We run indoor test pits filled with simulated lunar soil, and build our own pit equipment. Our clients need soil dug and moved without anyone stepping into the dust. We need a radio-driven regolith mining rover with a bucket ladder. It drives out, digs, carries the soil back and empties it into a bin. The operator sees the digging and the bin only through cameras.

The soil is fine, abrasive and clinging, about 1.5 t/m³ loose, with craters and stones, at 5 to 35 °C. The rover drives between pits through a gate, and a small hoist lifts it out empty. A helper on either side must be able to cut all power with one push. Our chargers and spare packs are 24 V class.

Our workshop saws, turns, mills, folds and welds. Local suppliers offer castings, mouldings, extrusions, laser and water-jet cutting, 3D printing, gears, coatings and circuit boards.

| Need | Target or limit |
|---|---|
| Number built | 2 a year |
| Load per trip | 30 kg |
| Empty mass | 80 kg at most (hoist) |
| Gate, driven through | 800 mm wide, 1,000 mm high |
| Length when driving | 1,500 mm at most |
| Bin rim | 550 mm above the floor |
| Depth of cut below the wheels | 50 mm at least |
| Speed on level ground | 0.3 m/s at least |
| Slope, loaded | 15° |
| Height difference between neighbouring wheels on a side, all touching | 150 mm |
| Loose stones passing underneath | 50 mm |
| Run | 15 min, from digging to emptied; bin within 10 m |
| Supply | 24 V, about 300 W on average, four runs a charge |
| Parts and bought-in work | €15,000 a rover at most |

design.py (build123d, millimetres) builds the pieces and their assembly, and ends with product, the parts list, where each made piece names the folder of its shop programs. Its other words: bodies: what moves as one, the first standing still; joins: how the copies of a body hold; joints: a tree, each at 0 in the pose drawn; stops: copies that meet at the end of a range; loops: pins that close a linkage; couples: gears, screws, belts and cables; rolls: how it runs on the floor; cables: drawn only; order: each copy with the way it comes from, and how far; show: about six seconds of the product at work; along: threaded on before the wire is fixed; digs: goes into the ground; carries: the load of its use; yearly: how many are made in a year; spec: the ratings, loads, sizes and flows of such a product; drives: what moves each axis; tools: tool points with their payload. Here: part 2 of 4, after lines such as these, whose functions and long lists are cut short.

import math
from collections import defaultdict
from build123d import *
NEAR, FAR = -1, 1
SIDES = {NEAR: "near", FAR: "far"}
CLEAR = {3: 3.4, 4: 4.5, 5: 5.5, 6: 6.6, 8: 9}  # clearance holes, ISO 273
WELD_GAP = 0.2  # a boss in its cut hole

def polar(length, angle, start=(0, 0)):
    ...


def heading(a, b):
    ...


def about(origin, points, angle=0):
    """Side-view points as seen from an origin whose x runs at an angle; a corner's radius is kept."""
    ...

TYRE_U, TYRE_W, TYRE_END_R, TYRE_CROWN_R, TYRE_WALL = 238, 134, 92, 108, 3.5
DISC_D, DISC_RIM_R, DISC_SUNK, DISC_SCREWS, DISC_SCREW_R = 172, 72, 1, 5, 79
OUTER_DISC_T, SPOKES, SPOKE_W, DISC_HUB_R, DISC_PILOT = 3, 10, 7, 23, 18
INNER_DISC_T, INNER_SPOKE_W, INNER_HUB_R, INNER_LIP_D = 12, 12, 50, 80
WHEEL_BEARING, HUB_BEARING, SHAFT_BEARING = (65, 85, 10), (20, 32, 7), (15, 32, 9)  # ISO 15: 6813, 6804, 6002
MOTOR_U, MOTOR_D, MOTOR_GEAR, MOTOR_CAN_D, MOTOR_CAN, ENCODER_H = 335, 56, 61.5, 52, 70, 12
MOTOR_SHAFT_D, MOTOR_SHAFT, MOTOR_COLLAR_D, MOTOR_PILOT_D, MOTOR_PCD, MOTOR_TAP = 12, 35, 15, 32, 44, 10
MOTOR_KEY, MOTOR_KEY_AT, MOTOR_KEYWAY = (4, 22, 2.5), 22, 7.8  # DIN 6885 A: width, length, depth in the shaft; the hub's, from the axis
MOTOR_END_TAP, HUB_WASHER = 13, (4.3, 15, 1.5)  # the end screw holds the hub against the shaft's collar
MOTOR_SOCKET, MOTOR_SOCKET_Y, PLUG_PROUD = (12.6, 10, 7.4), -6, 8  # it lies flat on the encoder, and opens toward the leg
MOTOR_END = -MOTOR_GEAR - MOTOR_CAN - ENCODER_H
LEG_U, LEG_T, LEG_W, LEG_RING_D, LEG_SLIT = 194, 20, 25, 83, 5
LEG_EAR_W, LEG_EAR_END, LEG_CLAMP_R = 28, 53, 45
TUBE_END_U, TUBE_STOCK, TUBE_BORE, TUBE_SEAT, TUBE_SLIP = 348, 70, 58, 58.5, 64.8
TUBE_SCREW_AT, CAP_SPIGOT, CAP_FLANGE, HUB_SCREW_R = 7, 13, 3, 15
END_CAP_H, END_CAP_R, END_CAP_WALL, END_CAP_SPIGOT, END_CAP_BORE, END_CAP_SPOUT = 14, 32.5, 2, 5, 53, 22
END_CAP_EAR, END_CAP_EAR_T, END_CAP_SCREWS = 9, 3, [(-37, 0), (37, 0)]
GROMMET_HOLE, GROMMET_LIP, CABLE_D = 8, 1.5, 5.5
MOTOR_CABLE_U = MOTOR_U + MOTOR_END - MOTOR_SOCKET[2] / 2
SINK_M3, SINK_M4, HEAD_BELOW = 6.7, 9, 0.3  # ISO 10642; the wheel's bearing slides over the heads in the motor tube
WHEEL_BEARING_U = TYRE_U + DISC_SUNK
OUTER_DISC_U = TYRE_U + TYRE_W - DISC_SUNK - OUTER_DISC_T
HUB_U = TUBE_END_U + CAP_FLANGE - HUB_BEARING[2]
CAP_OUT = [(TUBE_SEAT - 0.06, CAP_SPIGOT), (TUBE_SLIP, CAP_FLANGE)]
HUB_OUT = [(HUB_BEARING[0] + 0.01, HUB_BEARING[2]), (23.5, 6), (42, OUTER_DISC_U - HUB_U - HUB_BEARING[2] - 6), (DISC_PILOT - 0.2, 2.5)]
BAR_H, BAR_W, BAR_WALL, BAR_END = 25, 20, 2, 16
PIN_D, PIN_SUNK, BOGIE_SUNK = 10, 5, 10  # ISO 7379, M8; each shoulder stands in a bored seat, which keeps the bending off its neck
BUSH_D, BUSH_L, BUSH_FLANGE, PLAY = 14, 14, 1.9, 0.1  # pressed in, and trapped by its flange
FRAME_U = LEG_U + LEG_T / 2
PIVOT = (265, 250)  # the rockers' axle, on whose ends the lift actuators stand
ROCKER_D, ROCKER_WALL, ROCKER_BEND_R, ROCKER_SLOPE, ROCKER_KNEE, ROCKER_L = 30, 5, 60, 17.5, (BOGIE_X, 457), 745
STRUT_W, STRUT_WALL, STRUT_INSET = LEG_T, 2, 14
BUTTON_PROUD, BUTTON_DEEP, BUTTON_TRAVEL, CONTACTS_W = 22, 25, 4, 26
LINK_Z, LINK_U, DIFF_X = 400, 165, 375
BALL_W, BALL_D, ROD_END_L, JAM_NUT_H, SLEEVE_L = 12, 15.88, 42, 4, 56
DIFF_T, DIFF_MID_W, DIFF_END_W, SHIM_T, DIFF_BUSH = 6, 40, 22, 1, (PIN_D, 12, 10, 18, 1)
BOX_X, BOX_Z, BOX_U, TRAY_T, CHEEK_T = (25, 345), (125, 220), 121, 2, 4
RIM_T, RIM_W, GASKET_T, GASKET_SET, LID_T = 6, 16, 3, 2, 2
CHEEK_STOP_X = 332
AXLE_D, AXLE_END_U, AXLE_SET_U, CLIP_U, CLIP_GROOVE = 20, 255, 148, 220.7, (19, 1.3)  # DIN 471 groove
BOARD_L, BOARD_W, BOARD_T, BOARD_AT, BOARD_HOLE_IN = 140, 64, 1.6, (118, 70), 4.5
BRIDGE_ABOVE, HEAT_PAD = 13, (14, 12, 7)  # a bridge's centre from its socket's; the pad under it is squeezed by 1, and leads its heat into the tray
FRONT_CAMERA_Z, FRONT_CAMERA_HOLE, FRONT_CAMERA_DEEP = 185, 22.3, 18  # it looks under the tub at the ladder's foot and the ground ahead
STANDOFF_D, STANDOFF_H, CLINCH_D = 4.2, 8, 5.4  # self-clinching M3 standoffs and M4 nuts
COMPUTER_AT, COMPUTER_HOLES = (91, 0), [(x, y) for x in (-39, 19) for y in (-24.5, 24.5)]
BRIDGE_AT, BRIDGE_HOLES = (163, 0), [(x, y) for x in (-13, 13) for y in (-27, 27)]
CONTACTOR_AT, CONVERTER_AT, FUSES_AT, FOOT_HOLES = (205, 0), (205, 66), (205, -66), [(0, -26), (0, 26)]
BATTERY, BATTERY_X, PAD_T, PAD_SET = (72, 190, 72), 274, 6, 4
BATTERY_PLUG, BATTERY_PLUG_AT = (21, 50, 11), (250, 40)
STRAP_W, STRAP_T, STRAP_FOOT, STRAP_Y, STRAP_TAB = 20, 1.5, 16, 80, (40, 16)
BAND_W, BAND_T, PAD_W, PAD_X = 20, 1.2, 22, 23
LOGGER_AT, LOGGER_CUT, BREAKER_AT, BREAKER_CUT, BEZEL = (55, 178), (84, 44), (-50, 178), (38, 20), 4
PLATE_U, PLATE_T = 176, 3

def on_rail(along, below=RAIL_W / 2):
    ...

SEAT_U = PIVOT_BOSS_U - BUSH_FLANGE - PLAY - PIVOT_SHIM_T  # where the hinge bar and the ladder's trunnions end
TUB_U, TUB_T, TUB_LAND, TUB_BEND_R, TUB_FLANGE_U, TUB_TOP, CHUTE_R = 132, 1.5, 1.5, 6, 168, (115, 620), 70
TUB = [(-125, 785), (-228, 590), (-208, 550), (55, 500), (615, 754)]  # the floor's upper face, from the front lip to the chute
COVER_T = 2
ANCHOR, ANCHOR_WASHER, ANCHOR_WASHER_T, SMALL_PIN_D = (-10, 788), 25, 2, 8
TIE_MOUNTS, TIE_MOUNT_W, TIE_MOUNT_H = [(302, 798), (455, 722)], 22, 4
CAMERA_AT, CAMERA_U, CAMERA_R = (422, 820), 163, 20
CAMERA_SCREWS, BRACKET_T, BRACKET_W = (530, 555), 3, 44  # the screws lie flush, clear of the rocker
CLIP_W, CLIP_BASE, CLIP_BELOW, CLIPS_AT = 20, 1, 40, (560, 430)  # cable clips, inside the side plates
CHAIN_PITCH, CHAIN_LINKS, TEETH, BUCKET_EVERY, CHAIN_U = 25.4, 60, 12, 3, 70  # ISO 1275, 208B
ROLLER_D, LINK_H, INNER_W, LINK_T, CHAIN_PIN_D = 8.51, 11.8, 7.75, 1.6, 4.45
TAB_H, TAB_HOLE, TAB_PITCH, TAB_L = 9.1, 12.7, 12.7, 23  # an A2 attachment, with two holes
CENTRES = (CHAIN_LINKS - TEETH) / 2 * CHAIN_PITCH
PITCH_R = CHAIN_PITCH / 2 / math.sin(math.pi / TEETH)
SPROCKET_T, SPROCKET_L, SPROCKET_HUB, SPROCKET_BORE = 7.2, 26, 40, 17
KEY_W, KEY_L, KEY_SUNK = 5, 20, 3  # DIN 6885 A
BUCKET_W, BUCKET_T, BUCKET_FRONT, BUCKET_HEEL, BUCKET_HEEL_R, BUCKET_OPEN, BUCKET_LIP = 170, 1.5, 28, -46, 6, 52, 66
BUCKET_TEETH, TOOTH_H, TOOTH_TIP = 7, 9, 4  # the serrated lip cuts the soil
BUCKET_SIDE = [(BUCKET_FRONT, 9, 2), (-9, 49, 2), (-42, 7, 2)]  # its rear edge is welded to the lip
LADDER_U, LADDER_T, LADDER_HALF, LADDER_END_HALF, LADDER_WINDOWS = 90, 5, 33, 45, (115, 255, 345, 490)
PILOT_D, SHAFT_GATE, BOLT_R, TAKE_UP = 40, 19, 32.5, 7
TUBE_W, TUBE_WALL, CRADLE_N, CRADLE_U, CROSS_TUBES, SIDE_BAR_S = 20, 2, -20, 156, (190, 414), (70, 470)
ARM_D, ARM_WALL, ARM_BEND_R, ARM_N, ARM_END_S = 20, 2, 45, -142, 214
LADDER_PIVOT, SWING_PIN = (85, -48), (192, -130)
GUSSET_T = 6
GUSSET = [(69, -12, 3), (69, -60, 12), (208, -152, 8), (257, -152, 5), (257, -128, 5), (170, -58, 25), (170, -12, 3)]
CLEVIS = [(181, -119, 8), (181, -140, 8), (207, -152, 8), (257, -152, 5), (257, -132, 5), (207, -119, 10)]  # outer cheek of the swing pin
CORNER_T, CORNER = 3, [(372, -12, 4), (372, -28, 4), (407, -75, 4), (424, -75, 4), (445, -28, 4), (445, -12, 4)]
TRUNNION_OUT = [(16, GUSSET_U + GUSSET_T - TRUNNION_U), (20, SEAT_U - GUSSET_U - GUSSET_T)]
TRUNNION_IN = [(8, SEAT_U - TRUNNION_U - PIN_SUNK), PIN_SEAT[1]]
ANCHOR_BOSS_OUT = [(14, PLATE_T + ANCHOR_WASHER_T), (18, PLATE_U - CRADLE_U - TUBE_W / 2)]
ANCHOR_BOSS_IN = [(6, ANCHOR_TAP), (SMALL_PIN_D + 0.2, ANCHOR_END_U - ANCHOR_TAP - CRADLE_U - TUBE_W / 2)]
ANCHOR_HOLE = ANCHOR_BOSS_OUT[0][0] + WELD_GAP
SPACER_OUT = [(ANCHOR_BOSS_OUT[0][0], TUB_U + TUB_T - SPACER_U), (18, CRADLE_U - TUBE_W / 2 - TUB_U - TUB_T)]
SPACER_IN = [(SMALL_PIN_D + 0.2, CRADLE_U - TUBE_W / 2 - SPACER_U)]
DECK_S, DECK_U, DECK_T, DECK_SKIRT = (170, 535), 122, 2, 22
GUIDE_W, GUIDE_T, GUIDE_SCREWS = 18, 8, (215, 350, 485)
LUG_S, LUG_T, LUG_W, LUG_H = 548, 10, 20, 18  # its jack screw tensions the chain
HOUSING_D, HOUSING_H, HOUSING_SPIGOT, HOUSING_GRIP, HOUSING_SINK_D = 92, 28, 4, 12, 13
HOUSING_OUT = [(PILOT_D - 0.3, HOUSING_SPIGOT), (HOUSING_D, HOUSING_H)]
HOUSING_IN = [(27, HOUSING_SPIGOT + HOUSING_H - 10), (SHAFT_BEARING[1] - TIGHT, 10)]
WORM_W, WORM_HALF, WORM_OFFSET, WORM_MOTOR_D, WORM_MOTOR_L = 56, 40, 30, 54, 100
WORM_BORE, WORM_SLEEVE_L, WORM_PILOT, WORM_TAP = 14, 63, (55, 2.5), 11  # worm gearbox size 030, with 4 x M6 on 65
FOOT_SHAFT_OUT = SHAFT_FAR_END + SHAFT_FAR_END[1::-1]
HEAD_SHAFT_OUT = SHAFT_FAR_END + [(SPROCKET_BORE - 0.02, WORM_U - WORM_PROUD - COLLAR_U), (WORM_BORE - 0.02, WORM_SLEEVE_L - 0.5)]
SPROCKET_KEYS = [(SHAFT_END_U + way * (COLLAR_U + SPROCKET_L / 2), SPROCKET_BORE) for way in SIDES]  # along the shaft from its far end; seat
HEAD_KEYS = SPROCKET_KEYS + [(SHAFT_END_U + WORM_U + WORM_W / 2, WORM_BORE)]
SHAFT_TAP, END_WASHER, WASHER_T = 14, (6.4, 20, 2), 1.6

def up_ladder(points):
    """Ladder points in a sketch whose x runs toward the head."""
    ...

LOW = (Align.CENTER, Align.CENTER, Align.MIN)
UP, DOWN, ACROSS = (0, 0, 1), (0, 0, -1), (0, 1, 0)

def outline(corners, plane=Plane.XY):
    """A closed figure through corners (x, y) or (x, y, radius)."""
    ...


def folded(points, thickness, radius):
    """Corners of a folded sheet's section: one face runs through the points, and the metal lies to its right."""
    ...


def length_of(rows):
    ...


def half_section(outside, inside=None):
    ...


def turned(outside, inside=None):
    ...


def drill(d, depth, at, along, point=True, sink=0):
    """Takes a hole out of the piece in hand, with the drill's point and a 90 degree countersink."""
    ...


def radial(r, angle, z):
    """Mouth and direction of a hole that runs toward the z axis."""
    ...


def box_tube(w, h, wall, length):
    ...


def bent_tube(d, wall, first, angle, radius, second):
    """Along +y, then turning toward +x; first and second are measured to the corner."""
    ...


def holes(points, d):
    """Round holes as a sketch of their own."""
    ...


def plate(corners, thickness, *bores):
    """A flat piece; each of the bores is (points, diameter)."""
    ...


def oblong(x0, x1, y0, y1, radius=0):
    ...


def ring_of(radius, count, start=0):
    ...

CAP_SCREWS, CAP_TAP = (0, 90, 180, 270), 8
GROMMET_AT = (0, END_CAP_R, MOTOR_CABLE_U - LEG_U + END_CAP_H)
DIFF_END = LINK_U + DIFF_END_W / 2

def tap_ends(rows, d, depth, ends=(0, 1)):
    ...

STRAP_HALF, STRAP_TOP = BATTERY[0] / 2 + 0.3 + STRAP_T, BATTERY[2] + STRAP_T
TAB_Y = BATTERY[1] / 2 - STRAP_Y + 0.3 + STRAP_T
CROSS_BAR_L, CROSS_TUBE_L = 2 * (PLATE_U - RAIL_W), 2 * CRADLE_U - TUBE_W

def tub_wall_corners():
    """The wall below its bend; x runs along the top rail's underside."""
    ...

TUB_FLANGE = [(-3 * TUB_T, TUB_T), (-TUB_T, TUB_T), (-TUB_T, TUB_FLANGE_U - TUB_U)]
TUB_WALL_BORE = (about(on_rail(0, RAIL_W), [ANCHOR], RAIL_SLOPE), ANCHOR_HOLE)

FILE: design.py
def make_near_tub_wall():
    with BuildPart() as wall:
        add(plate(tub_wall_corners(), TUB_T, TUB_WALL_BORE))
        extrude(outline(folded(TUB_FLANGE, TUB_T, TUB_T), Plane.YZ.offset(TUB_TOP[0])), TUB_TOP[1] - TUB_TOP[0], dir=(1, 0, 0))
    return wall.part


def make_far_tub_wall():
    with BuildPart() as wall:
        add(mirror(make_near_tub_wall(), Plane.XY, mode=Mode.PRIVATE))
    return wall.part


COVER = [(-166, 700, 3), (-225, 590, 6), (-206, 553, 6), (55, 503, 6), (428, 672, 2), (115, 728, 20)]


def make_tub_cover():
    return plate(about(TUB[3], COVER), COVER_T)


def make_anchor_boss():
    return turned(ANCHOR_BOSS_OUT, ANCHOR_BOSS_IN)


def make_anchor_spacer():
    return turned(SPACER_OUT, SPACER_IN)


def make_anchor_washer():
    return plate(oblong(-ANCHOR_WASHER / 2, ANCHOR_WASHER / 2, -ANCHOR_WASHER / 2, ANCHOR_WASHER / 2, 2), ANCHOR_WASHER_T,
                 ([(0, 0)], ANCHOR_HOLE))


CAMERA_FOOT = (CAMERA_AT[0], CAMERA_AT[1] - CAMERA_R - 2)
BRACKET_OUT, BRACKET_DOWN = CAMERA_U - PLATE_U - PLATE_T, 57
BRACKET = [(-BRACKET_DOWN, BRACKET_T), (0, BRACKET_T), (0, BRACKET_OUT - 11)]
BRACKET_HOLES = [(-x, y) for x, y in about(CAMERA_FOOT, [on_rail(d) for d in CAMERA_SCREWS])]


def make_camera_bracket():
    with BuildPart() as bracket:
        extrude(outline(folded(BRACKET, BRACKET_T, BRACKET_T), Plane.YZ), BRACKET_W / 2, both=True)
        for at in BRACKET_HOLES:
            drill(CLEAR[4], BRACKET_T, (*at, BRACKET_T), DOWN, sink=SINK_M4)
        drill(CLEAR[6], BRACKET_T, (0, 0, BRACKET_OUT), (0, -1, 0))
    return bracket.part


# ---- Ladder pieces
LADDER_RAIL = [(-42, LADDER_END_HALF, 14), (-42, -LADDER_END_HALF, 14), (45, -LADDER_END_HALF, 10), (75, -LADDER_HALF - 4, 10),
               (CENTRES - 50, -LADDER_HALF - 4, 10), (CENTRES - 25, -LADDER_END_HALF, 10),
               (CENTRES + 18, -LADDER_END_HALF, 10), (CENTRES + 18, LADDER_END_HALF, 10), (CENTRES - 25, LADDER_END_HALF, 10),
               (CENTRES - 55, LADDER_HALF, 10), (75, LADDER_HALF, 10), (45, LADDER_END_HALF, 10)]


def ladder_rail(pilot, bolts):
    with BuildPart() as rail:
        with BuildSketch():
            add(outline(up_ladder(LADDER_RAIL[::-1])))
            Circle(pilot / 2 + 0.05, mode=Mode.SUBTRACT)
            Rectangle(2 * PILOT_D, SHAFT_GATE, align=(Align.MIN, Align.CENTER), mode=Mode.SUBTRACT)  # the head shaft drops in here
            with Locations(*bolts):
                Circle(CLEAR[6] / 2, mode=Mode.SUBTRACT)
            with Locations((-CENTRES - PILOT_D / 2 + TAKE_UP, 0)):  # take-up slots
                SlotCenterToCenter(PILOT_D, PILOT_D + 0.1, mode=Mode.SUBTRACT)
            with Locations((-CENTRES, BOLT_R), (-CENTRES, -BOLT_R)):
                SlotCenterToCenter(2 * TAKE_UP, CLEAR[6], mode=Mode.SUBTRACT)
            with Locations(*[(-s, CRADLE_N) for s in CROSS_TUBES]):
                Rectangle(TUBE_W + WELD_GAP, TUBE_W + WELD_GAP, mode=Mode.SUBTRACT)
            with Locations(*[(-s, -2) for s in LADDER_WINDOWS]):
                SlotOverall(72, 36, mode=Mode.SUBTRACT)
        extrude(amount=LADDER_T, dir=UP)
    return rail.part


# The gearbox's pattern leaves 1.7 between screw holes and pilot; the pilot takes the chains' pull, and the screws only the torque.
WORM_BOLTS, HOUSING_BOLTS = ring_of(BOLT_R, 4, 45), ring_of(BOLT_R, 2, 90)


def make_near_ladder_rail():
    return ladder_rail(WORM_PILOT[0], WORM_BOLTS)


def make_far_ladder_rail():
    return ladder_rail(PILOT_D, HOUSING_BOLTS)


def make_cross_tube():
    return box_tube(TUBE_W, TUBE_W, TUBE_WALL, CROSS_TUBE_L)


def make_side_bar():
    return box_tube(TUBE_W, TUBE_W, TUBE_WALL, SIDE_BAR_S[1] - SIDE_BAR_S[0])


ARM_BEND = (ARM_D, ARM_WALL, CRADLE_N - TUBE_W / 2 - ARM_N, 90, ARM_BEND_R, CROSS_TUBES[1] - ARM_END_S)


def make_ladder_arm():
    return bent_tube(*ARM_BEND)


SWING_BORE = (up_ladder([SWING_PIN]), SMALL_PIN_D + 0.3)


def make_pivot_gusset():
    return plate(up_ladder(GUSSET), GUSSET_T, (up_ladder([LADDER_PIVOT]), TRUNNION_OUT[0][0] + WELD_GAP), SWING_BORE)


def make_clevis_plate():
    return plate(up_ladder(CLEVIS), CORNER_T, SWING_BORE)


def make_corner_gusset():
    return plate(up_ladder(CORNER), CORNER_T)


def make_trunnion():
    return turned(TRUNNION_OUT, TRUNNION_IN)


DECK = [(DECK_U - DECK_T, DECK_T - DECK_SKIRT), (DECK_U - DECK_T, 0), (DECK_T - DECK_U, 0), (DECK_T - DECK_U, DECK_T - DECK_SKIRT)]
DECK_L = DECK_S[1] - DECK_S[0]
GUIDE_HOLES = [(DECK_S[1] - s, 0) for s in GUIDE_SCREWS]
DECK_HOLES = [(x, side * CHAIN_U) for x, _ in GUIDE_HOLES for side in SIDES]


def make_deck():
    with BuildPart() as deck:
        extrude(outline(folded(DECK, DECK_T, DECK_T), Plane.YZ), DECK_L, dir=(1, 0, 0))
        extrude(holes(DECK_HOLES, CLEAR[4]), DECK_T, mode=Mode.SUBTRACT)
    return deck.part


def make_chain_guide():
    with BuildPart() as guide:
        extrude(outline(oblong(0, DECK_L, -GUIDE_W / 2, GUIDE_W / 2, 4)), GUIDE_T, dir=UP)
        for x, y in GUIDE_HOLES:
            drill(CLEAR[4], GUIDE_T, (x, y, GUIDE_T), (0, 0, -1), sink=SINK_M4 + 2)  # the heads lie 1 below the chain
    return guide.part


def make_tension_lug():
    return plate(oblong(-LUG_W / 2, LUG_W / 2, -LUG_H / 2, LUG_H / 2), LUG_T, ([(0, 0)], 6))


def make_bearing_housing():
    with BuildPart() as housing:
        revolve(half_section(HOUSING_OUT, HOUSING_IN), Axis.Z)
        with Locations((0, 0, length_of(HOUSING_OUT))):
            with PolarLocations(BOLT_R, 2, 90):
                CounterBoreHole(CLEAR[6] / 2, HOUSING_SINK_D / 2, HOUSING_H - HOUSING_GRIP)
    return housing.part


def keyed_shaft(rows, keys):
    with BuildPart() as shaft:
        revolve(half_section(rows), Axis.Z)
        tap_ends(rows, 6, SHAFT_TAP + 3)
        for z, seat in keys:
            with BuildSketch(Plane.YZ.offset(seat / 2 - KEY_SUNK)):
                with Locations((0, z)):
                    SlotOverall(KEY_L, KEY_W, rotation=90)
            extrude(amount=KEY_W, mode=Mode.SUBTRACT)
    return shaft.part


def make_head_shaft():
    return keyed_shaft(HEAD_SHAFT_OUT, HEAD_KEYS)


def make_foot_shaft():
    return keyed_shaft(FOOT_SHAFT_OUT, SPROCKET_KEYS)


BUCKET_HALF, LIP_HALF = BUCKET_W / 2 - 2 * BUCKET_T, BUCKET_W / 2 - BUCKET_T - 0.3  # of the back between its side bends, and of the lip
BUCKET = [polar(BUCKET_LIP, BUCKET_OPEN, (BUCKET_HEEL, BUCKET_T)), (BUCKET_HEEL, BUCKET_T), (BUCKET_FRONT, BUCKET_T)]
BUCKET_FLAP_X, BUCKET_INNER = -30, BUCKET_W / 2 - BUCKET_T
BUCKET_SIDES = [(-BUCKET_INNER, 3 * BUCKET_T), (-BUCKET_INNER, BUCKET_T), (BUCKET_INNER, BUCKET_T), (BUCKET_INNER, 3 * BUCKET_T)]
BUCKET_HOLES = [(x, side * (CHAIN_U - TAB_HOLE)) for x in (0, TAB_PITCH) for side in SIDES]


def tooth_gaps(edge):
    """The vees between a lip's teeth, with the lip's end at x = edge and its metal toward +x."""
    pitch = (2 * LIP_HALF - TOOTH_TIP) / (BUCKET_TEETH - 1)
    middles = [(k + 1 - BUCKET_TEETH / 2) * pitch for k in range(BUCKET_TEETH - 1)]
    return [[(edge - 1, y - (pitch - TOOTH_TIP) / 2), (edge, y - (pitch - TOOTH_TIP) / 2), (edge + TOOTH_H, y), (edge, y + (pitch - TOOTH_TIP) / 2),
             (edge - 1, y + (pitch - TOOTH_TIP) / 2)] for y in middles]


def bucket_side(root):
    """A side flap above its bend, which ends at the height root."""
    return [(BUCKET_FLAP_X, root), (BUCKET_FRONT, root), *BUCKET_SIDE, (BUCKET_SIDE[-1][0], root + 1), (BUCKET_FLAP_X, root + 1)]


def make_bucket():
    lip = Plane((BUCKET[0][0], 0, BUCKET[0][1]), x_dir=(-math.cos(math.radians(BUCKET_OPEN)), 0, -math.sin(math.radians(BUCKET_OPEN))),
                z_dir=(-math.sin(math.radians(BUCKET_OPEN)), 0, math.cos(math.radians(BUCKET_OPEN))))
    section = outline(folded(BUCKET, BUCKET_T, BUCKET_HEEL_R), Plane.XZ)
    with BuildPart() as bucket:
        extrude(section, LIP_HALF, both=True)
        extrude(section & outline(bucket_side(2 * BUCKET_T), Plane.XZ), BUCKET_INNER, both=True)  # the corner welds
        for side in SIDES:  # the back is narrower, with a relief behind each side bend
            with Locations((BUCKET_FLAP_X - BUCKET_T, side * (BUCKET_HALF + BUCKET_T), 0)):
                Box(BUCKET_W, 2 * BUCKET_T, BUCKET_T, align=(Align.MIN, Align.CENTER, Align.MIN), mode=Mode.SUBTRACT)
        for gap in tooth_gaps(0):
            extrude(outline(gap, lip), 2 * BUCKET_T, both=True, mode=Mode.SUBTRACT)
        extrude(outline(folded(BUCKET_SIDES, BUCKET_T, BUCKET_T), Plane.YZ.offset(BUCKET_FLAP_X)), BUCKET_FRONT - BUCKET_FLAP_X, dir=(1, 0, 0))
        for side in SIDES:
            extrude(outline(bucket_side(2 * BUCKET_T), Plane.XZ.offset(side * BUCKET_INNER)), BUCKET_T, dir=(0, -side, 0))
        extrude(holes(BUCKET_HOLES, CLEAR[4]), BUCKET_T, mode=Mode.SUBTRACT)
    return bucket.part


# ---- Bought units
def make_ring(bore, d, height, z=0):
    with BuildPart() as ring:
        revolve(outline(oblong(bore / 2, d / 2, z, z + height), Plane.XZ), Axis.Z)
    return ring.part


def make_wheel_bearing_ring(outer):
    """The row of balls is drawn with the outer ring, and runs in the inner one's groove"""
    bore, d, width = WHEEL_BEARING
    with BuildPart() as ring:
        add(make_ring(72, d, width) if outer else make_ring(bore, 71.6, width))
        with Locations((0, 0, width / 2)):
            Torus((bore + d) / 4, 2.8 if outer else 2.82, mode=Mode.ADD if outer else Mode.SUBTRACT)
    return ring.part


def make_revolved(corners):
    with BuildPart() as piece:
        revolve(outline(corners, Plane.XZ), Axis.Z)
    return piece.part


def hex_socket(across, top, depth):
    with BuildSketch(Plane.XY.offset(top), mode=Mode.PRIVATE) as socket:
        RegularPolygon(across / 2, 6, major_radius=False)
    extrude(socket.sketch, -depth, mode=Mode.SUBTRACT)


def make_screw(kind, d, length):
    """A standard screw by its head: cap, button, sunk, pan, tapping or set."""
    head = {"cap": {5: (8.5, 5), 6: (10, 6), 8: (13, 8)}, "button": {4: (7.6, 2.2), 5: (9.5, 2.75), 6: (10.5, 3.3), 8: (14, 4.4)},
            "pan": {3: (5.6, 2.4)},
            "tapping": {4.2: (8, 3.5)}, "sunk": {3: (6.72, 0), 4: (8.96, 0)}, "set": {d: (d, 0)}}
    across, high = head[kind][d]
    crown = {"cap": [(d / 2, 0), (across / 2, 0), (across / 2, high, 0.5)], "sunk": [(d / 2, (d - across) / 2), (across / 2, 0)],
             "set": [(d / 2, 0)]}.get(
        kind, [(d / 2, 0), (across / 2, 0), (across / 2, 0.2 * high), (0.4 * across, 0.7 * high), (0.25 * across, high)])
    with BuildPart() as screw:
        revolve(outline([(0, -length), (0.38 * d, -length), (d / 2, 0.12 * d - length), *crown, (0, high)], Plane.XZ), Axis.Z)
        hex_socket(d * (0.8 if kind == "cap" else 0.5), high, 0.35 * d)
    return screw.part


def make_hex_bolt(d, length, across, high):
    with BuildPart() as bolt:
        with BuildSketch():
            RegularPolygon(across / 2, 6, major_radius=False)
        extrude(amount=high)
        revolve(outline([(0, -length), (0.4 * d, -length), (d / 2, 0.1 * d - length), (d / 2, 0), (0, 0)], Plane.XZ), Axis.Z)
    return bolt.part


def make_nut(d, across, high, insert=0):
    with BuildPart() as nut:
        with BuildSketch():
            RegularPolygon(across / 2, 6, major_radius=False)
        extrude(amount=high)
        if insert:
            Cylinder(0.46 * across, high + insert, align=LOW)
        Hole(d / 2)
    return nut.part


SHOULDER = {10: dict(thread=8, deep=13, head=16, high=7, key=5), 8: dict(thread=6, deep=11, head=13, high=5.5, key=4)}  # ISO 7379


def make_shoulder_screw(d, length):
    s, r = SHOULDER[d], (d - 0.03) / 2  # f9
    with BuildPart() as screw:
        revolve(outline([(0, -s["deep"]), (s["thread"] / 2 - 0.7, -s["deep"]), (s["thread"] / 2, 0.7 - s["deep"]), (s["thread"] / 2, 0), (r, 0),
                         (r, length), (s["head"] / 2, length), (s["head"] / 2, length + s["high"], 0.6), (0, length + s["high"])], Plane.XZ), Axis.Z)
        hex_socket(s["key"], length + s["high"], 4)
    return screw.part


MOTOR_SOCKET_Z = MOTOR_CABLE_U - MOTOR_U


def make_wheel_gearmotor():
    end, bore = MOTOR_END + ENCODER_H, MOTOR_COLLAR_D / 2 + 0.1
    with BuildPart() as motor:
        revolve(outline([(bore, -MOTOR_TAP), (bore, 4), (MOTOR_PILOT_D / 2, 4), (MOTOR_PILOT_D / 2, 0),
                         (MOTOR_D / 2, 0, 0.5), (MOTOR_D / 2, -MOTOR_GEAR), (MOTOR_CAN_D / 2, -MOTOR_GEAR),
                         (MOTOR_CAN_D / 2, end, 1.5), (20, end), (20, MOTOR_END, 1), (0, MOTOR_END), (0, -MOTOR_TAP)], Plane.XZ), Axis.Z)
        with PolarLocations(MOTOR_PCD / 2, 4, 45):
            Cylinder(2.5, 2 * MOTOR_TAP, mode=Mode.SUBTRACT)
        with Locations((0, MOTOR_SOCKET_Y, MOTOR_SOCKET_Z)):
            Box(*MOTOR_SOCKET, align=(Align.CENTER, Align.MAX, Align.CENTER))  # six-way socket
    return motor.part


def make_wheel_gearmotor_plug():
    """What stands out of the socket, with its latch."""
    with BuildPart() as plug:
        with Locations((0, MOTOR_SOCKET_Y, MOTOR_SOCKET_Z)):
            Box(MOTOR_SOCKET[0] - 3, PLUG_PROUD, MOTOR_SOCKET[2] - 0.6, align=(Align.CENTER, Align.MIN, Align.CENTER))
            with Locations((0, 0, -MOTOR_SOCKET[2] / 2)):
                Box(3.5, PLUG_PROUD - 2, 2, align=(Align.CENTER, Align.MIN, Align.CENTER))
    return plug.part


def make_wheel_gearmotor_shaft():
    wide, long, deep = MOTOR_KEY
    collar = HUB_U - MOTOR_U
    with BuildPart() as shaft:
        with Locations((0, 0, -MOTOR_TAP)):
            Cylinder(MOTOR_COLLAR_D / 2, MOTOR_TAP + collar, align=LOW)
        Cylinder(MOTOR_SHAFT_D / 2, MOTOR_SHAFT, align=LOW)
        chamfer(shaft.edges().group_by(Axis.Z)[-1], 0.4)
        with BuildSketch(Plane.YZ.offset(MOTOR_SHAFT_D / 2 - deep)):
            with Locations((0, MOTOR_KEY_AT)):
                SlotOverall(long, wide, rotation=90)
        extrude(amount=wide, mode=Mode.SUBTRACT)
        drill(4, MOTOR_END_TAP, (0, 0, MOTOR_SHAFT), DOWN)
    return shaft.part


def actuator_eye(z, pin, reach):
    """An eye about y at z, whose neck reaches along z."""
    with BuildSketch(Plane.XZ, mode=Mode.PRIVATE) as eye:
        with Locations((0, z)):
            Circle(10)
            with Locations((0, reach / 2)):
                Rectangle(20, abs(reach))
            Circle(pin / 2 + 0.1, mode=Mode.SUBTRACT)
    return eye.sketch


ACTUATOR_NECK = 14


def make_actuator_case(closed, pin, eye, rod, tube, case, motor, offset, gear, can, nose, **_):
    top = closed - nose
    with BuildPart() as housing:
        with BuildSketch(Plane.XY.offset(ACTUATOR_NECK)):
            with Locations((-offset / 2, 0)):
                SlotCenterToCenter(offset, case)
        extrude(amount=gear)
        fillet(housing.edges().group_by(Axis.Z)[0] + housing.edges().group_by(Axis.Z)[-1], 1.5)
        extrude(actuator_eye(0, pin, ACTUATOR_NECK), eye / 2, both=True)
        with Locations((0, 0, ACTUATOR_NECK + gear)):
            Cylinder(tube / 2, top - ACTUATOR_NECK - gear, align=LOW)
            Cylinder(rod / 2 + 0.1, closed, align=LOW, mode=Mode.SUBTRACT)
            with Locations((-offset, 0)):
                Cylinder(motor / 2, can, align=LOW)
        with Locations((-offset, 0, ACTUATOR_NECK - 6)):
            Cylinder(5, 6, align=LOW)  # cable gland
    return housing.part


def make_actuator_wiper(closed, rod, tube, nose, **_):
    return make_ring(rod + 0.2, tube + 1, 7, closed - nose)


def make_actuator_rod(closed, pin, eye, rod, gear, **_):
    with BuildPart() as ram:
        with Locations((0, 0, ACTUATOR_NECK + gear)):
            Cylinder(rod / 2 - 0.1, closed - 2 * ACTUATOR_NECK - gear, align=LOW)
        extrude(actuator_eye(closed, pin, -ACTUATOR_NECK), eye / 2, both=True)
    return ram.part


def make_rod_end():
    with BuildPart() as body:
        Cylinder(12, 9, rotation=(90, 0, 0))
        fillet(body.edges().filter_by(GeomType.CIRCLE), 1.3)
        with Locations((0, 0, -ROD_END_L)):
            Cylinder(4, ROD_END_L - 10, align=LOW)
        Sphere(BALL_D / 2 + 0.03, mode=Mode.SUBTRACT)
    return body.part


def make_rod_end_ball():
    with BuildPart() as ball:
        Sphere(BALL_D / 2)
        Box(BALL_D + 1, BALL_W, BALL_D + 1, mode=Mode.INTERSECT)
        Cylinder(4.02, BALL_W, rotation=(90, 0, 0), mode=Mode.SUBTRACT)
    return ball.part


def keyway(bore):
    with BuildSketch(mode=Mode.PRIVATE) as way:
        Circle(bore / 2)
        Rectangle(bore / 2 + KEY_W - KEY_SUNK + 0.3, KEY_W + 0.03, align=(Align.MIN, Align.CENTER))
    return way.sketch


def make_sprocket():
    seat, tip = 0.515 * ROLLER_D, PITCH_R + 2.6
    with BuildSketch(mode=Mode.PRIVATE) as gap:
        with Locations((PITCH_R, 0)):
            Circle(seat)
        add(outline([polar(seat, -115, (PITCH_R, 0)), (tip + 1, -6.4), (tip + 1, 6.4), polar(seat, 115, (PITCH_R, 0))]))
    with BuildPart() as sprocket:
        with BuildSketch():
            Circle(tip)
            with PolarLocations(0, TEETH, 180 / TEETH):
                add(gap.sketch, mode=Mode.SUBTRACT)
            with PolarLocations(BOLT_R, 8):  # the gearbox's screws and their driver pass through these
                Circle(7, mode=Mode.SUBTRACT)
        extrude(amount=SPROCKET_T / 2, both=True)
        Cylinder(SPROCKET_HUB / 2, SPROCKET_L - SPROCKET_T / 2, align=LOW)
        extrude(keyway(SPROCKET_BORE), SPROCKET_L, both=True, mode=Mode.SUBTRACT)
        drill(5, SPROCKET_HUB / 2 - 8, *radial(SPROCKET_HUB / 2, 0, SPROCKET_L / 2), point=False)
    return sprocket.part


def make_key(width, length):
    with BuildPart() as key:
        with BuildSketch(Plane.YZ):
            SlotOverall(length, width, rotation=90)
        extrude(amount=width)
    return key.part


def chain_pin(t):
    """The pin t pitches past the top of the ladder: down the empty run, round the foot, up the loaded run."""
    quarter, half = TEETH / 4, CHAIN_LINKS / 2
    t = (t + quarter) % CHAIN_LINKS - quarter
    if t > half - quarter:
        x, y = chain_pin(t - half)
        return (-CENTRES - x, -y)
    return polar(PITCH_R, -360 * t / TEETH) if t <= quarter else ((quarter - t) * CHAIN_PITCH, -PITCH_R)


def chain_link(k):
    """Link k: x is the way it travels, y points out of the loop."""
    a, b = chain_pin(k - 0.5), chain_pin(k + 0.5)
    return Location(((a[0] + b[0]) / 2, (a[1] + b[1]) / 2, 0), (0, 0, heading(a, b)))


BUCKET_LINKS = [chain_link(k) for k in range(0, CHAIN_LINKS, BUCKET_EVERY)]
TAB_NUT, TAB_HOLES = 5.5, (-TAB_PITCH / 2, TAB_PITCH / 2)


def make_chain():
    outside = INNER_W / 2 + LINK_T + 0.1

    def link(gap, pin):
        with BuildPart() as part:
            with BuildSketch(Plane.XY.offset(gap), Plane.XY.offset(-gap - LINK_T)):
                SlotCenterToCenter(CHAIN_PITCH, LINK_H)
            extrude(amount=LINK_T)
            with GridLocations(CHAIN_PITCH, 0, 2, 1):
                Cylinder(pin / 2, 2 * gap)
                if pin == ROLLER_D:
                    Cylinder(CHAIN_PIN_D / 2 + 0.06, 3 * INNER_W, mode=Mode.SUBTRACT)
        return part.part

    def carrier(gap, pin):
        """A link with a bent tab and its two nuts."""
        root, tip = LINK_H / 2 - 1, TAB_HOLE + 6
        with BuildPart() as part:
            add(link(gap, pin))
            extrude(outline([(root, gap), (TAB_H, gap), (TAB_H, tip), (TAB_H - LINK_T, tip), (TAB_H - LINK_T, gap + LINK_T), (root, gap + LINK_T)],
                            Plane.YZ), TAB_L / 2, both=True)
            with Locations(*[(x, TAB_H - TAB_NUT / 2, TAB_HOLE) for x in TAB_HOLES]):
                Cylinder(3.5, TAB_NUT, rotation=(90, 0, 0))
                Cylinder(2, TAB_NUT, rotation=(90, 0, 0), mode=Mode.SUBTRACT)
        return part.part

    kinds = [(carrier(*sizes), link(*sizes)) for sizes in ((outside, CHAIN_PIN_D), (INNER_W / 2, ROLLER_D))]
    return Part(Compound([kinds[k % 2][k % BUCKET_EVERY > 0].solid().moved(chain_link(k)) for k in range(CHAIN_LINKS)]).wrapped)


WORM_SLEEVE_D = 26


def make_chain_gearbox():
    top = WORM_OFFSET + WORM_MOTOR_D / 2
    with BuildPart() as case:
        extrude(outline(oblong(-WORM_HALF, WORM_HALF, -WORM_HALF, top, 6)), WORM_W - 1, dir=UP)
        with Locations((0, 0, -WORM_PILOT[1])):
            Cylinder(WORM_PILOT[0] / 2 - 0.02, WORM_PILOT[1], align=LOW)
        extrude(outline(oblong(7 - WORM_HALF, WORM_HALF - 7, 7 - WORM_HALF, WORM_HALF - 4, 5), Plane.XY.offset(WORM_W - 1)), 5, dir=(0, 0, -1),
                mode=Mode.SUBTRACT)
        Cylinder(19, WORM_W + WORM_PILOT[1], align=LOW)
        with Locations((0, 0, WORM_W - 6)):
            with PolarLocations(BOLT_R, 4, 45):
                Cylinder(4.5, 4, align=LOW)  # cover screws
        extrude(outline(oblong(WORM_OFFSET - WORM_MOTOR_D / 2 - 3, top - 1, 2, WORM_W - 3, 6), Plane.YZ.offset(-WORM_HALF + 6.5)), 24.5,
                dir=(-1, 0, 0))  # motor flange
        Cylinder(WORM_SLEEVE_D / 2 + 0.05, 3 * WORM_W, mode=Mode.SUBTRACT)
        with PolarLocations(BOLT_R, 4, 45):
            Cylinder(3, WORM_TAP, align=LOW, mode=Mode.SUBTRACT)
    return case.part


WORM_MOTOR_S = WORM_HALF + 18


def make_chain_motor():
    with BuildPart() as motor:
        with BuildSketch(Plane.YZ.offset(-WORM_MOTOR_S)):
            with Locations((WORM_OFFSET, WORM_W / 2)):
                Circle(WORM_MOTOR_D / 2)
        extrude(amount=-WORM_MOTOR_L)
        fillet(motor.edges().group_by(Axis.X)[0], 3)
    return motor.part


def make_chain_gearbox_output():
    with BuildPart() as sleeve:
        Cylinder(WORM_SLEEVE_D / 2, WORM_SLEEVE_L, align=LOW)
        extrude(keyway(WORM_BORE), WORM_SLEEVE_L, mode=Mode.SUBTRACT)
    return sleeve.part


def make_circlip():
    with BuildPart() as clip:
        with BuildSketch():
            with Locations((0, 0.6)):
                Circle(11.6)
            with Locations((0, -11)):
                SlotOverall(11, 5)
            Circle(CLIP_GROOVE[0] / 2, mode=Mode.SUBTRACT)
            Rectangle(1.5, 20, align=(Align.CENTER, Align.MAX), mode=Mode.SUBTRACT)
            with Locations((-3, -11.3), (3, -11.3)):
                Circle(1, mode=Mode.SUBTRACT)
        extrude(amount=1.2)
    return clip.part


def make_flanged_bush(bore, d, length, flange, thick):
    return make_revolved([(bore / 2 + 0.02, thick - length), (d / 2 - 0.5, thick - length), (d / 2, thick - length + 1.2), (d / 2, 0),
                          (flange / 2, 0), (flange / 2, thick), (bore / 2 + 0.02, thick)])


def make_grommet():
    r, hole, rim, lip = CABLE_D / 2, GROMMET_HOLE / 2, GROMMET_HOLE / 2 + GROMMET_LIP, GROMMET_LIP
    return make_revolved([(r, lip), (rim, lip, 1), (rim, 0), (hole, 0), (hole, -END_CAP_WALL), (rim, -END_CAP_WALL),
                          (rim, -END_CAP_WALL - lip, 1), (r, -END_CAP_WALL - lip)])


def make_tube_plug():
    r = ROCKER_D / 2
    return make_revolved([(0, -12), (r - ROCKER_WALL - 0.5, -12), (r - ROCKER_WALL + 0.045, -11), (r - ROCKER_WALL + 0.045, 0), (r, 0), (r, 5, 3),
                          (0, 5)])


GLAND_H = 20


def make_cable_gland():
    with BuildPart() as gland:
        revolve(outline([(0, -8), (6, -8), (6, 6), (7.5, 6), (7.5, GLAND_H, 3), (0, GLAND_H)], Plane.XZ), Axis.Z)
        with BuildSketch(Plane.XY, Plane.XY.offset(7)):
            RegularPolygon(7.6, 6, major_radius=False)
        extrude(amount=4.5)
        Hole(3.2)
    return gland.part


def make_aerial():
    with BuildPart() as aerial:
        revolve(outline([(0, -8), (6, -8), (6, 5), (7.5, 5), (6.5, 45, 4), (0, 45)], Plane.XZ), Axis.Z)
        with BuildSketch():
            RegularPolygon(7.6, 6, major_radius=False)
        extrude(amount=5)
    return aerial.part


def make_charging_socket():
    with BuildPart() as socket:
        revolve(outline([(0, -8), (6, -8), (6, 6), (7.5, 6), (7.5, 18, 1), (0, 18)], Plane.XZ), Axis.Z)  # with its cap on
        with BuildSketch():
            RegularPolygon(7.6, 6, major_radius=False)
        extrude(amount=4)
    return socket.part


def make_stop_button():
    return make_revolved([(0, -13), (11, -13), (11, 0), (14.75, 0), (14.75, 6, 1.2), (9.15, 6), (9.15, 1), (0, 1)])


def make_stop_button_head():
    return make_revolved([(0, 1 + BUTTON_TRAVEL), (9, 1 + BUTTON_TRAVEL), (9, 11), (20, 11, 1.5), (20, BUTTON_PROUD, 7), (0, BUTTON_PROUD)])


def make_stop_button_contacts():
    with BuildPart() as contacts:
        with Locations((0, 0, -15)):
            Box(CONTACTS_W, CONTACTS_W, 4)
        with Locations((0, 0, -BUTTON_DEEP)):
            with GridLocations(10, 0, 2, 1):
                Box(9.7, CONTACTS_W, 8, align=LOW)
    return contacts.part


def make_camera():
    """Its lens, under the hood, looks aft over the chute at the bin."""
    with BuildPart() as camera:
        revolve(outline([(-66, 0), (-66, CAMERA_R - 2, 6), (0, CAMERA_R - 2), (0, CAMERA_R - 5), (6, CAMERA_R - 5),
                         (6, CAMERA_R + 1, 3), (60, CAMERA_R + 1, 3), (60, 16), (54, 15), (54, 0)]), Axis.X)
        with Locations((0, 0, -CAMERA_R - 2)):
            Cylinder(10, 12, align=LOW)
            Cylinder(3, 9, align=LOW, mode=Mode.SUBTRACT)
    return camera.part


def make_front_camera():
    return make_revolved([(0, -FRONT_CAMERA_DEEP), (11, -FRONT_CAMERA_DEEP), (11, 0), (14.5, 0), (14.5, 8, 2), (8, 8), (7, 6), (0, 6)])


def make_heat_pad():
    with BuildPart() as pad:
        Box(*HEAT_PAD, align=LOW)
    return pad.part


def make_battery_band():
    """Round the pack's length and over both straps."""
    half = STRAP_Y + TAB_Y
    with BuildPart() as band:
        for grow, mode in ((BAND_T, Mode.ADD), (0, Mode.SUBTRACT)):
            extrude(outline(oblong(-half - grow, half + grow, -grow, STRAP_TOP + grow, 2 * STRAP_T + grow), Plane.YZ), BAND_W / 2, both=True, mode=mode)
    return band.part


def make_tie_mount():
    with BuildPart() as mount:
        Box(TIE_MOUNT_W, TIE_MOUNT_W, 1.5, align=LOW)
        Box(11, 11, TIE_MOUNT_H, align=LOW)
        with Locations((0, 0, 1.5)):
            Box(12, 4.5, 1.5, align=LOW, mode=Mode.SUBTRACT)
    return mount.part


def make_cable_clip():
    """Holds two cables along x, one above the other."""
    with BuildPart() as clip:
        Box(CLIP_W, CLIP_W, CLIP_BASE, align=LOW)
        Box(8, CABLE_D + 3, CLIP_BASE + 2 * CABLE_D + 2.5, align=LOW)
        with Locations((0, 0, CLIP_BASE)):
            Box(8, CABLE_D + 0.5, 2 * CABLE_D + 1, align=LOW, mode=Mode.SUBTRACT)
    return clip.part


def make_cable_tie():
    """Round a bogie bar and the cable that lies on it."""
    w, h = BAR_W / 2, BAR_H / 2
    with BuildPart() as tie:
        for grow, mode in ((1.2, Mode.ADD), (0, Mode.SUBTRACT)):
            extrude(outline([(-h - grow, -w - grow), (h + grow, -w - grow), (h + CABLE_D + 0.6 + grow, -3), (h + CABLE_D + 0.6 + grow, 3),
                             (h + grow, w + grow), (-h - grow, w + grow)], Plane.YZ), 3.8, both=True, mode=mode)
        with Locations((0, -h - 3.2, 0)):
            Box(9, 5, 8)
    return tie.part


def make_module(size, bores, hole, blocks, thickness=BOARD_T):
    """A bought board or flanged case: a plate, and blocks (x, y, length, width, height) on it."""
    with BuildPart() as module:
        add(plate(oblong(-size[0] / 2, size[0] / 2, -size[1] / 2, size[1] / 2, 3), thickness, (bores, hole)))
        for x, y, *block in blocks:
            with Locations((x, y, thickness)):
                Box(*block, align=LOW)
    return module.part


def make_computer():
    ports = [(33, -18, 18, 14, 16), (33, 0, 18, 14, 16), (32, 18, 20, 16, 14)]
    return make_module((85, 56), COMPUTER_HOLES, 3.2, [*ports, (-10, 0, 16, 16, 8), (-10, -23, 48, 5, 9), (-30, 22, 9, 8, 3)])


def make_chain_driver():
    return make_module((33, 61), BRIDGE_HOLES, 3.2, [(0, -24, 18, 9, 12), (0, 0, 20, 24, 6), (0, 24, 12, 6, 8)])

def make_flanged_case(height):
    return make_module((28, 62), FOOT_HOLES, CLEAR[4], [(0, 0, 28, 38, height)], STRAP_T)


def make_clinch_nut():
    return make_revolved([(2, -0.9), (CLINCH_D / 2, -0.9), (CLINCH_D / 2, 0), (3.95, 0), (3.95, 2), (2, 2)])


def make_panel_unit(cut, deep, knob):
    """Snaps into a cut-out from outside, and squeezes its gasket."""
    grip = TRAY_T + GASKET_SET
    with BuildPart() as unit:
        Box(cut[0] + 2 * BEZEL, cut[1] + 2 * BEZEL, 2.5, align=LOW)
        with Locations((0, 0, -deep)):
            Box(cut[0] - 0.2, cut[1] - 0.2, deep, align=LOW)
        with Locations((0, 0, 2.5)):
            Box(*knob, align=LOW)
        for way in SIDES:
            extrude(outline([(way * (cut[0] / 2 - 0.1), -grip), (way * (cut[0] / 2 + 0.8), -grip), (way * (cut[0] / 2 - 0.1), -grip - 5)],
                            Plane.XZ), 4, both=True)
    return unit.part


def make_battery():
    with BuildPart() as pack:
        Box(*BATTERY, align=LOW)
        fillet(pack.edges(), 4)
    return pack.part


def make_battery_plug():
    with BuildPart() as plug:
        Box(*BATTERY_PLUG, align=LOW)
        chamfer(plug.edges().filter_by(Axis.Y).group_by(Axis.X)[0], 3)  # keyed
    return plug.part


PLUG_H = 18


def make_plug(length):
    """A header with its latched plug."""
    with BuildPart() as plug:
        Box(length, 7.4, 10, align=LOW)
        Box(length - 3, 6.8, PLUG_H, align=LOW)
        with Locations((0, 4.4, 6)):
            Box(3.5, 2.5, 10, align=LOW)
    return plug.part


# ---- Where each copy sits, what it moves with, and the order in which it goes on
# Screws in tapped holes go in with medium thread-locker; those of lid and hatch have a nylon patch, which also seals their threads.
PLACES, BODIES, JOINS, JOINTS, LOOPS, STOPS, DRIVES = defaultdict(list), defaultdict(list, frame=[]), [], [], [], [], []


def way(angle):
    """A direction in the side view."""
    x, z = polar(1, angle)
    return (x, 0, z)


def spot(at, y):
    return (at[0], y, at[1])


def frame(at, z, x=None):
    return Plane(at, x_dir=x, z_dir=z).location


def flat(side, u, thickness, at, angle=0):
    """For a piece drawn in the side view that fills u to u + thickness."""
    return frame(spot(at, -u if side == NEAR else u + thickness), (0, -1, 0), way(angle))


def outward(side, u, at, angle=0):
    """z points away from the centre plane, and y up."""
    return frame(spot(at, side * u), (0, side, 0), way(angle + 180 * (side == FAR)))


def inward(side, u, at, angle=0):
    return frame(spot(at, side * u), (0, -side, 0), way(angle))


def axis_of(place):
    return tuple(round(v, 6) for v in place.z_axis.direction)


def put(name, place, body="frame"):
    PLACES[name].append(place)
    BODIES[body].append(copy := f"{name}-{len(PLACES[name])}")
    return copy


def step(copies, direction=None, travel=None):
    return {"put": [copies] if isinstance(copies, str) else list(copies), **({"from": direction, "travel": travel} if direction else {})}


def group(name, steps, direction, travel):
    return [{"group": name, "steps": steps}, step("@" + name, direction, travel)]


def fasten(name, places, body="frame", travel=40):
    """Screws, nuts or bushes, each going in along its own axis."""
    rows = defaultdict(list)
    for place in places:
        rows[axis_of(place)].append(put(name, place, body))
    return [step(copies, direction, travel) for direction, copies in rows.items()]


def join(how, copy, *others):
    JOINS.extend([copy, other, how] for other in others)
    return copy


def hinge(name, on, at, y=0, axis=ACROSS, **more):
    JOINTS.append({"name": name, "type": "hinge", "on": on, "moves": name, "at": spot(at, y), "axis": axis, **more})


def round_about(place, r, angles, z):
    """Places whose z points away from another place's axis."""
    return [place * frame((*polar(r, angle), z), (*polar(1, angle), 0), UP) for angle in angles]


def on_face(place, points, z=0):
    return [place * Pos(x, y, z) for x, y in points]


def pin(side, u, at, sunk=PIN_SUNK):
    """A shoulder screw in its seat, whose mouth is at u."""
    return outward(side, u - sunk, at)


def cable_clip(place, body, host):
    return step(join("glue", put("Cable clip", place, body), host), axis_of(place), 5)


def pivot_bush(place, body, host):
    """The place is the host's face, with z toward the flange."""
    return step(join("press", put("Pivot bush", place * Pos(0, 0, -BUSH_L), body), host), axis_of(place), BUSH_L + 2)


def pivot_pin(side, at, body, *shim_path):
    """Hinge or ladder pivot: the shim is slid into the gap, and the screw goes through it."""
    return [{"put": [put("Pivot shim", outward(side, SEAT_U, at), body)], "path": [tuple(travel * v for v in along) for along, travel in shim_path]},
            *fasten("Shoulder screw 10x25", [pin(side, SEAT_U, at)], body, 45)]


WHEELS, LEG_CLIP_Z = [], 210


def wheel_unit(side, station, axle, body, lean=0):
    """Gearmotor in its tube, leg and wheel."""
    wheel, out, back = f"{SIDES[side]} {station} wheel", (0, side, 0), (0, -side, 0)
    at = lambda u: outward(side, u, axle)
    leaning = lambda u: outward(side, u, axle, lean)
    motor, shaft = put("Wheel gearmotor", leaning(MOTOR_U), body), put("Wheel gearmotor shaft", at(MOTOR_U), wheel)
    cap, hub, tube = put("Motor cap", leaning(MOTOR_U), body), put("Wheel hub", at(HUB_U), wheel), put("Motor tube", leaning(LEG_U), body)
    leg_place, cup, hub_end = leaning(LEG_U), leaning(LEG_U - END_CAP_H), HUB_U + length_of(HUB_OUT)
    leg = join("clamp", put("Leg", leg_place, body), tube)
    tyre = put("Tyre", at(TYRE_U), wheel)
    inner_disc = put("Inner wheel disc", at(TYRE_U + DISC_SUNK + INNER_DISC_T) * Rot(180, 0, 0), wheel)  # its lip lies outboard
    disc_screws = ring_of(DISC_SCREW_R, DISC_SCREWS)
    rim = [step(inner_disc),
           step([join("press", put("Wheel bearing outer ring", at(WHEEL_BEARING_U), wheel), inner_disc),
                 put("Wheel bearing inner ring", at(WHEEL_BEARING_U), body)], back, 15),
           step(tyre, out, 20),
           *fasten("Tapping screw 4.2x25", [p * Rot(180, 0, 0) for p in on_face(at(TYRE_U + DISC_SUNK), disc_screws)], wheel),
           step(put("Outer wheel disc", at(OUTER_DISC_U), wheel), out, 10),
           *fasten("Tapping screw 4.2x16", on_face(at(OUTER_DISC_U), disc_screws, OUTER_DISC_T), wheel)]
    rings = [put("Hub bearing outer ring", at(HUB_U), body), join("press", put("Hub bearing inner ring", at(HUB_U), wheel), hub)]
    grommet = cup * frame(GROMMET_AT, ACROSS)
    steps = [step([motor, shaft, put("Wheel gearmotor plug", leaning(MOTOR_U), body)]), step(cap, out, 40),
             *fasten("Cap screw M5x25", on_face(leaning(MOTOR_U), ring_of(MOTOR_PCD / 2, 4, 45), length_of(CAP_OUT)), body, 45),
             {"put": [put("Wheel key", at(MOTOR_U) * Pos(MOTOR_SHAFT_D / 2 - MOTOR_KEY[2], 0, MOTOR_KEY_AT), wheel)],
              "path": [(-side * MOTOR_KEY[0], 0, 0), (0, side * 30, 0)]},
             *group(wheel + " hub", [step(hub), step(rings, back, 10)], out, 30),
             step(put("Hub washer", at(hub_end), wheel), out, 10),
             *fasten("Button screw M4x12", [at(hub_end + HUB_WASHER[2])], wheel, 20),
             step(tube, back, 190),
             *fasten("Countersunk screw M3x8", round_about(leaning(TUBE_END_U), TUBE_SLIP / 2 - HEAD_BELOW, CAP_SCREWS, -TUBE_SCREW_AT), body, 20),
             step(leg, back, 60),
             *fasten("Cap screw M5x25", [leg_place * frame((LEG_EAR_W / 2, -LEG_CLAMP_R, LEG_T / 2), (1, 0, 0))], body, 60),
             *group(wheel + " end cap", [step(put("End cap", cup, body)), step(put("Grommet", grommet, body), axis_of(grommet), 10)], back, 25),
             *fasten("Pan screw M3x10", [p * Rot(180, 0, 0) for p in on_face(leg_place, END_CAP_SCREWS, -END_CAP_EAR_T)], body, 25),
             *group(wheel, rim, out, 140),
             *fasten("Button screw M5x12", on_face(at(OUTER_DISC_U), ring_of(HUB_SCREW_R, 4, 45), OUTER_DISC_T), wheel, 20)]
    if station == "front":  # keeps its cable out of the ladder's way
        steps += [cable_clip(inward(side, LEG_U, (axle[0], LEG_CLIP_Z), 90), body, leg)]
    hinge(wheel, body, axle, side * (TYRE_U + TYRE_W / 2))
    DRIVES.append({"joint": wheel, "by": [motor, shaft], "rated": 10, "peak": 15, "speed": 180})
    WHEELS.append([wheel, tyre])
    return wheel + " unit", steps


def strut_place(side, a, b, start, inside):
    angle = heading(a, b)
    return flat(side, FRAME_U, 0, polar(STRUT_INSET, angle + inside, polar(start, angle, a)), angle)


# The bar stops against the rear edge of a cheek.
DIFF_TAPER = math.degrees(math.atan2((DIFF_MID_W - DIFF_END_W) / 2, DIFF_END))
DIFF_SWING = DIFF_TAPER + math.degrees(math.acos(polar(DIFF_MID_W / 2, DIFF_TAPER)[0] / math.hypot(DIFF_X - CHEEK_STOP_X,
        BOX_U + CHEEK_T)) - math.atan2(BOX_U + CHEEK_T, DIFF_X - CHEEK_STOP_X))
ROCKER_SWING = math.degrees(math.asin(polar(LINK_U, DIFF_SWING)[1] / (LINK_Z - PIVOT[1])))
TIE_X = (-75, 95)  # from the middle of the lower bar
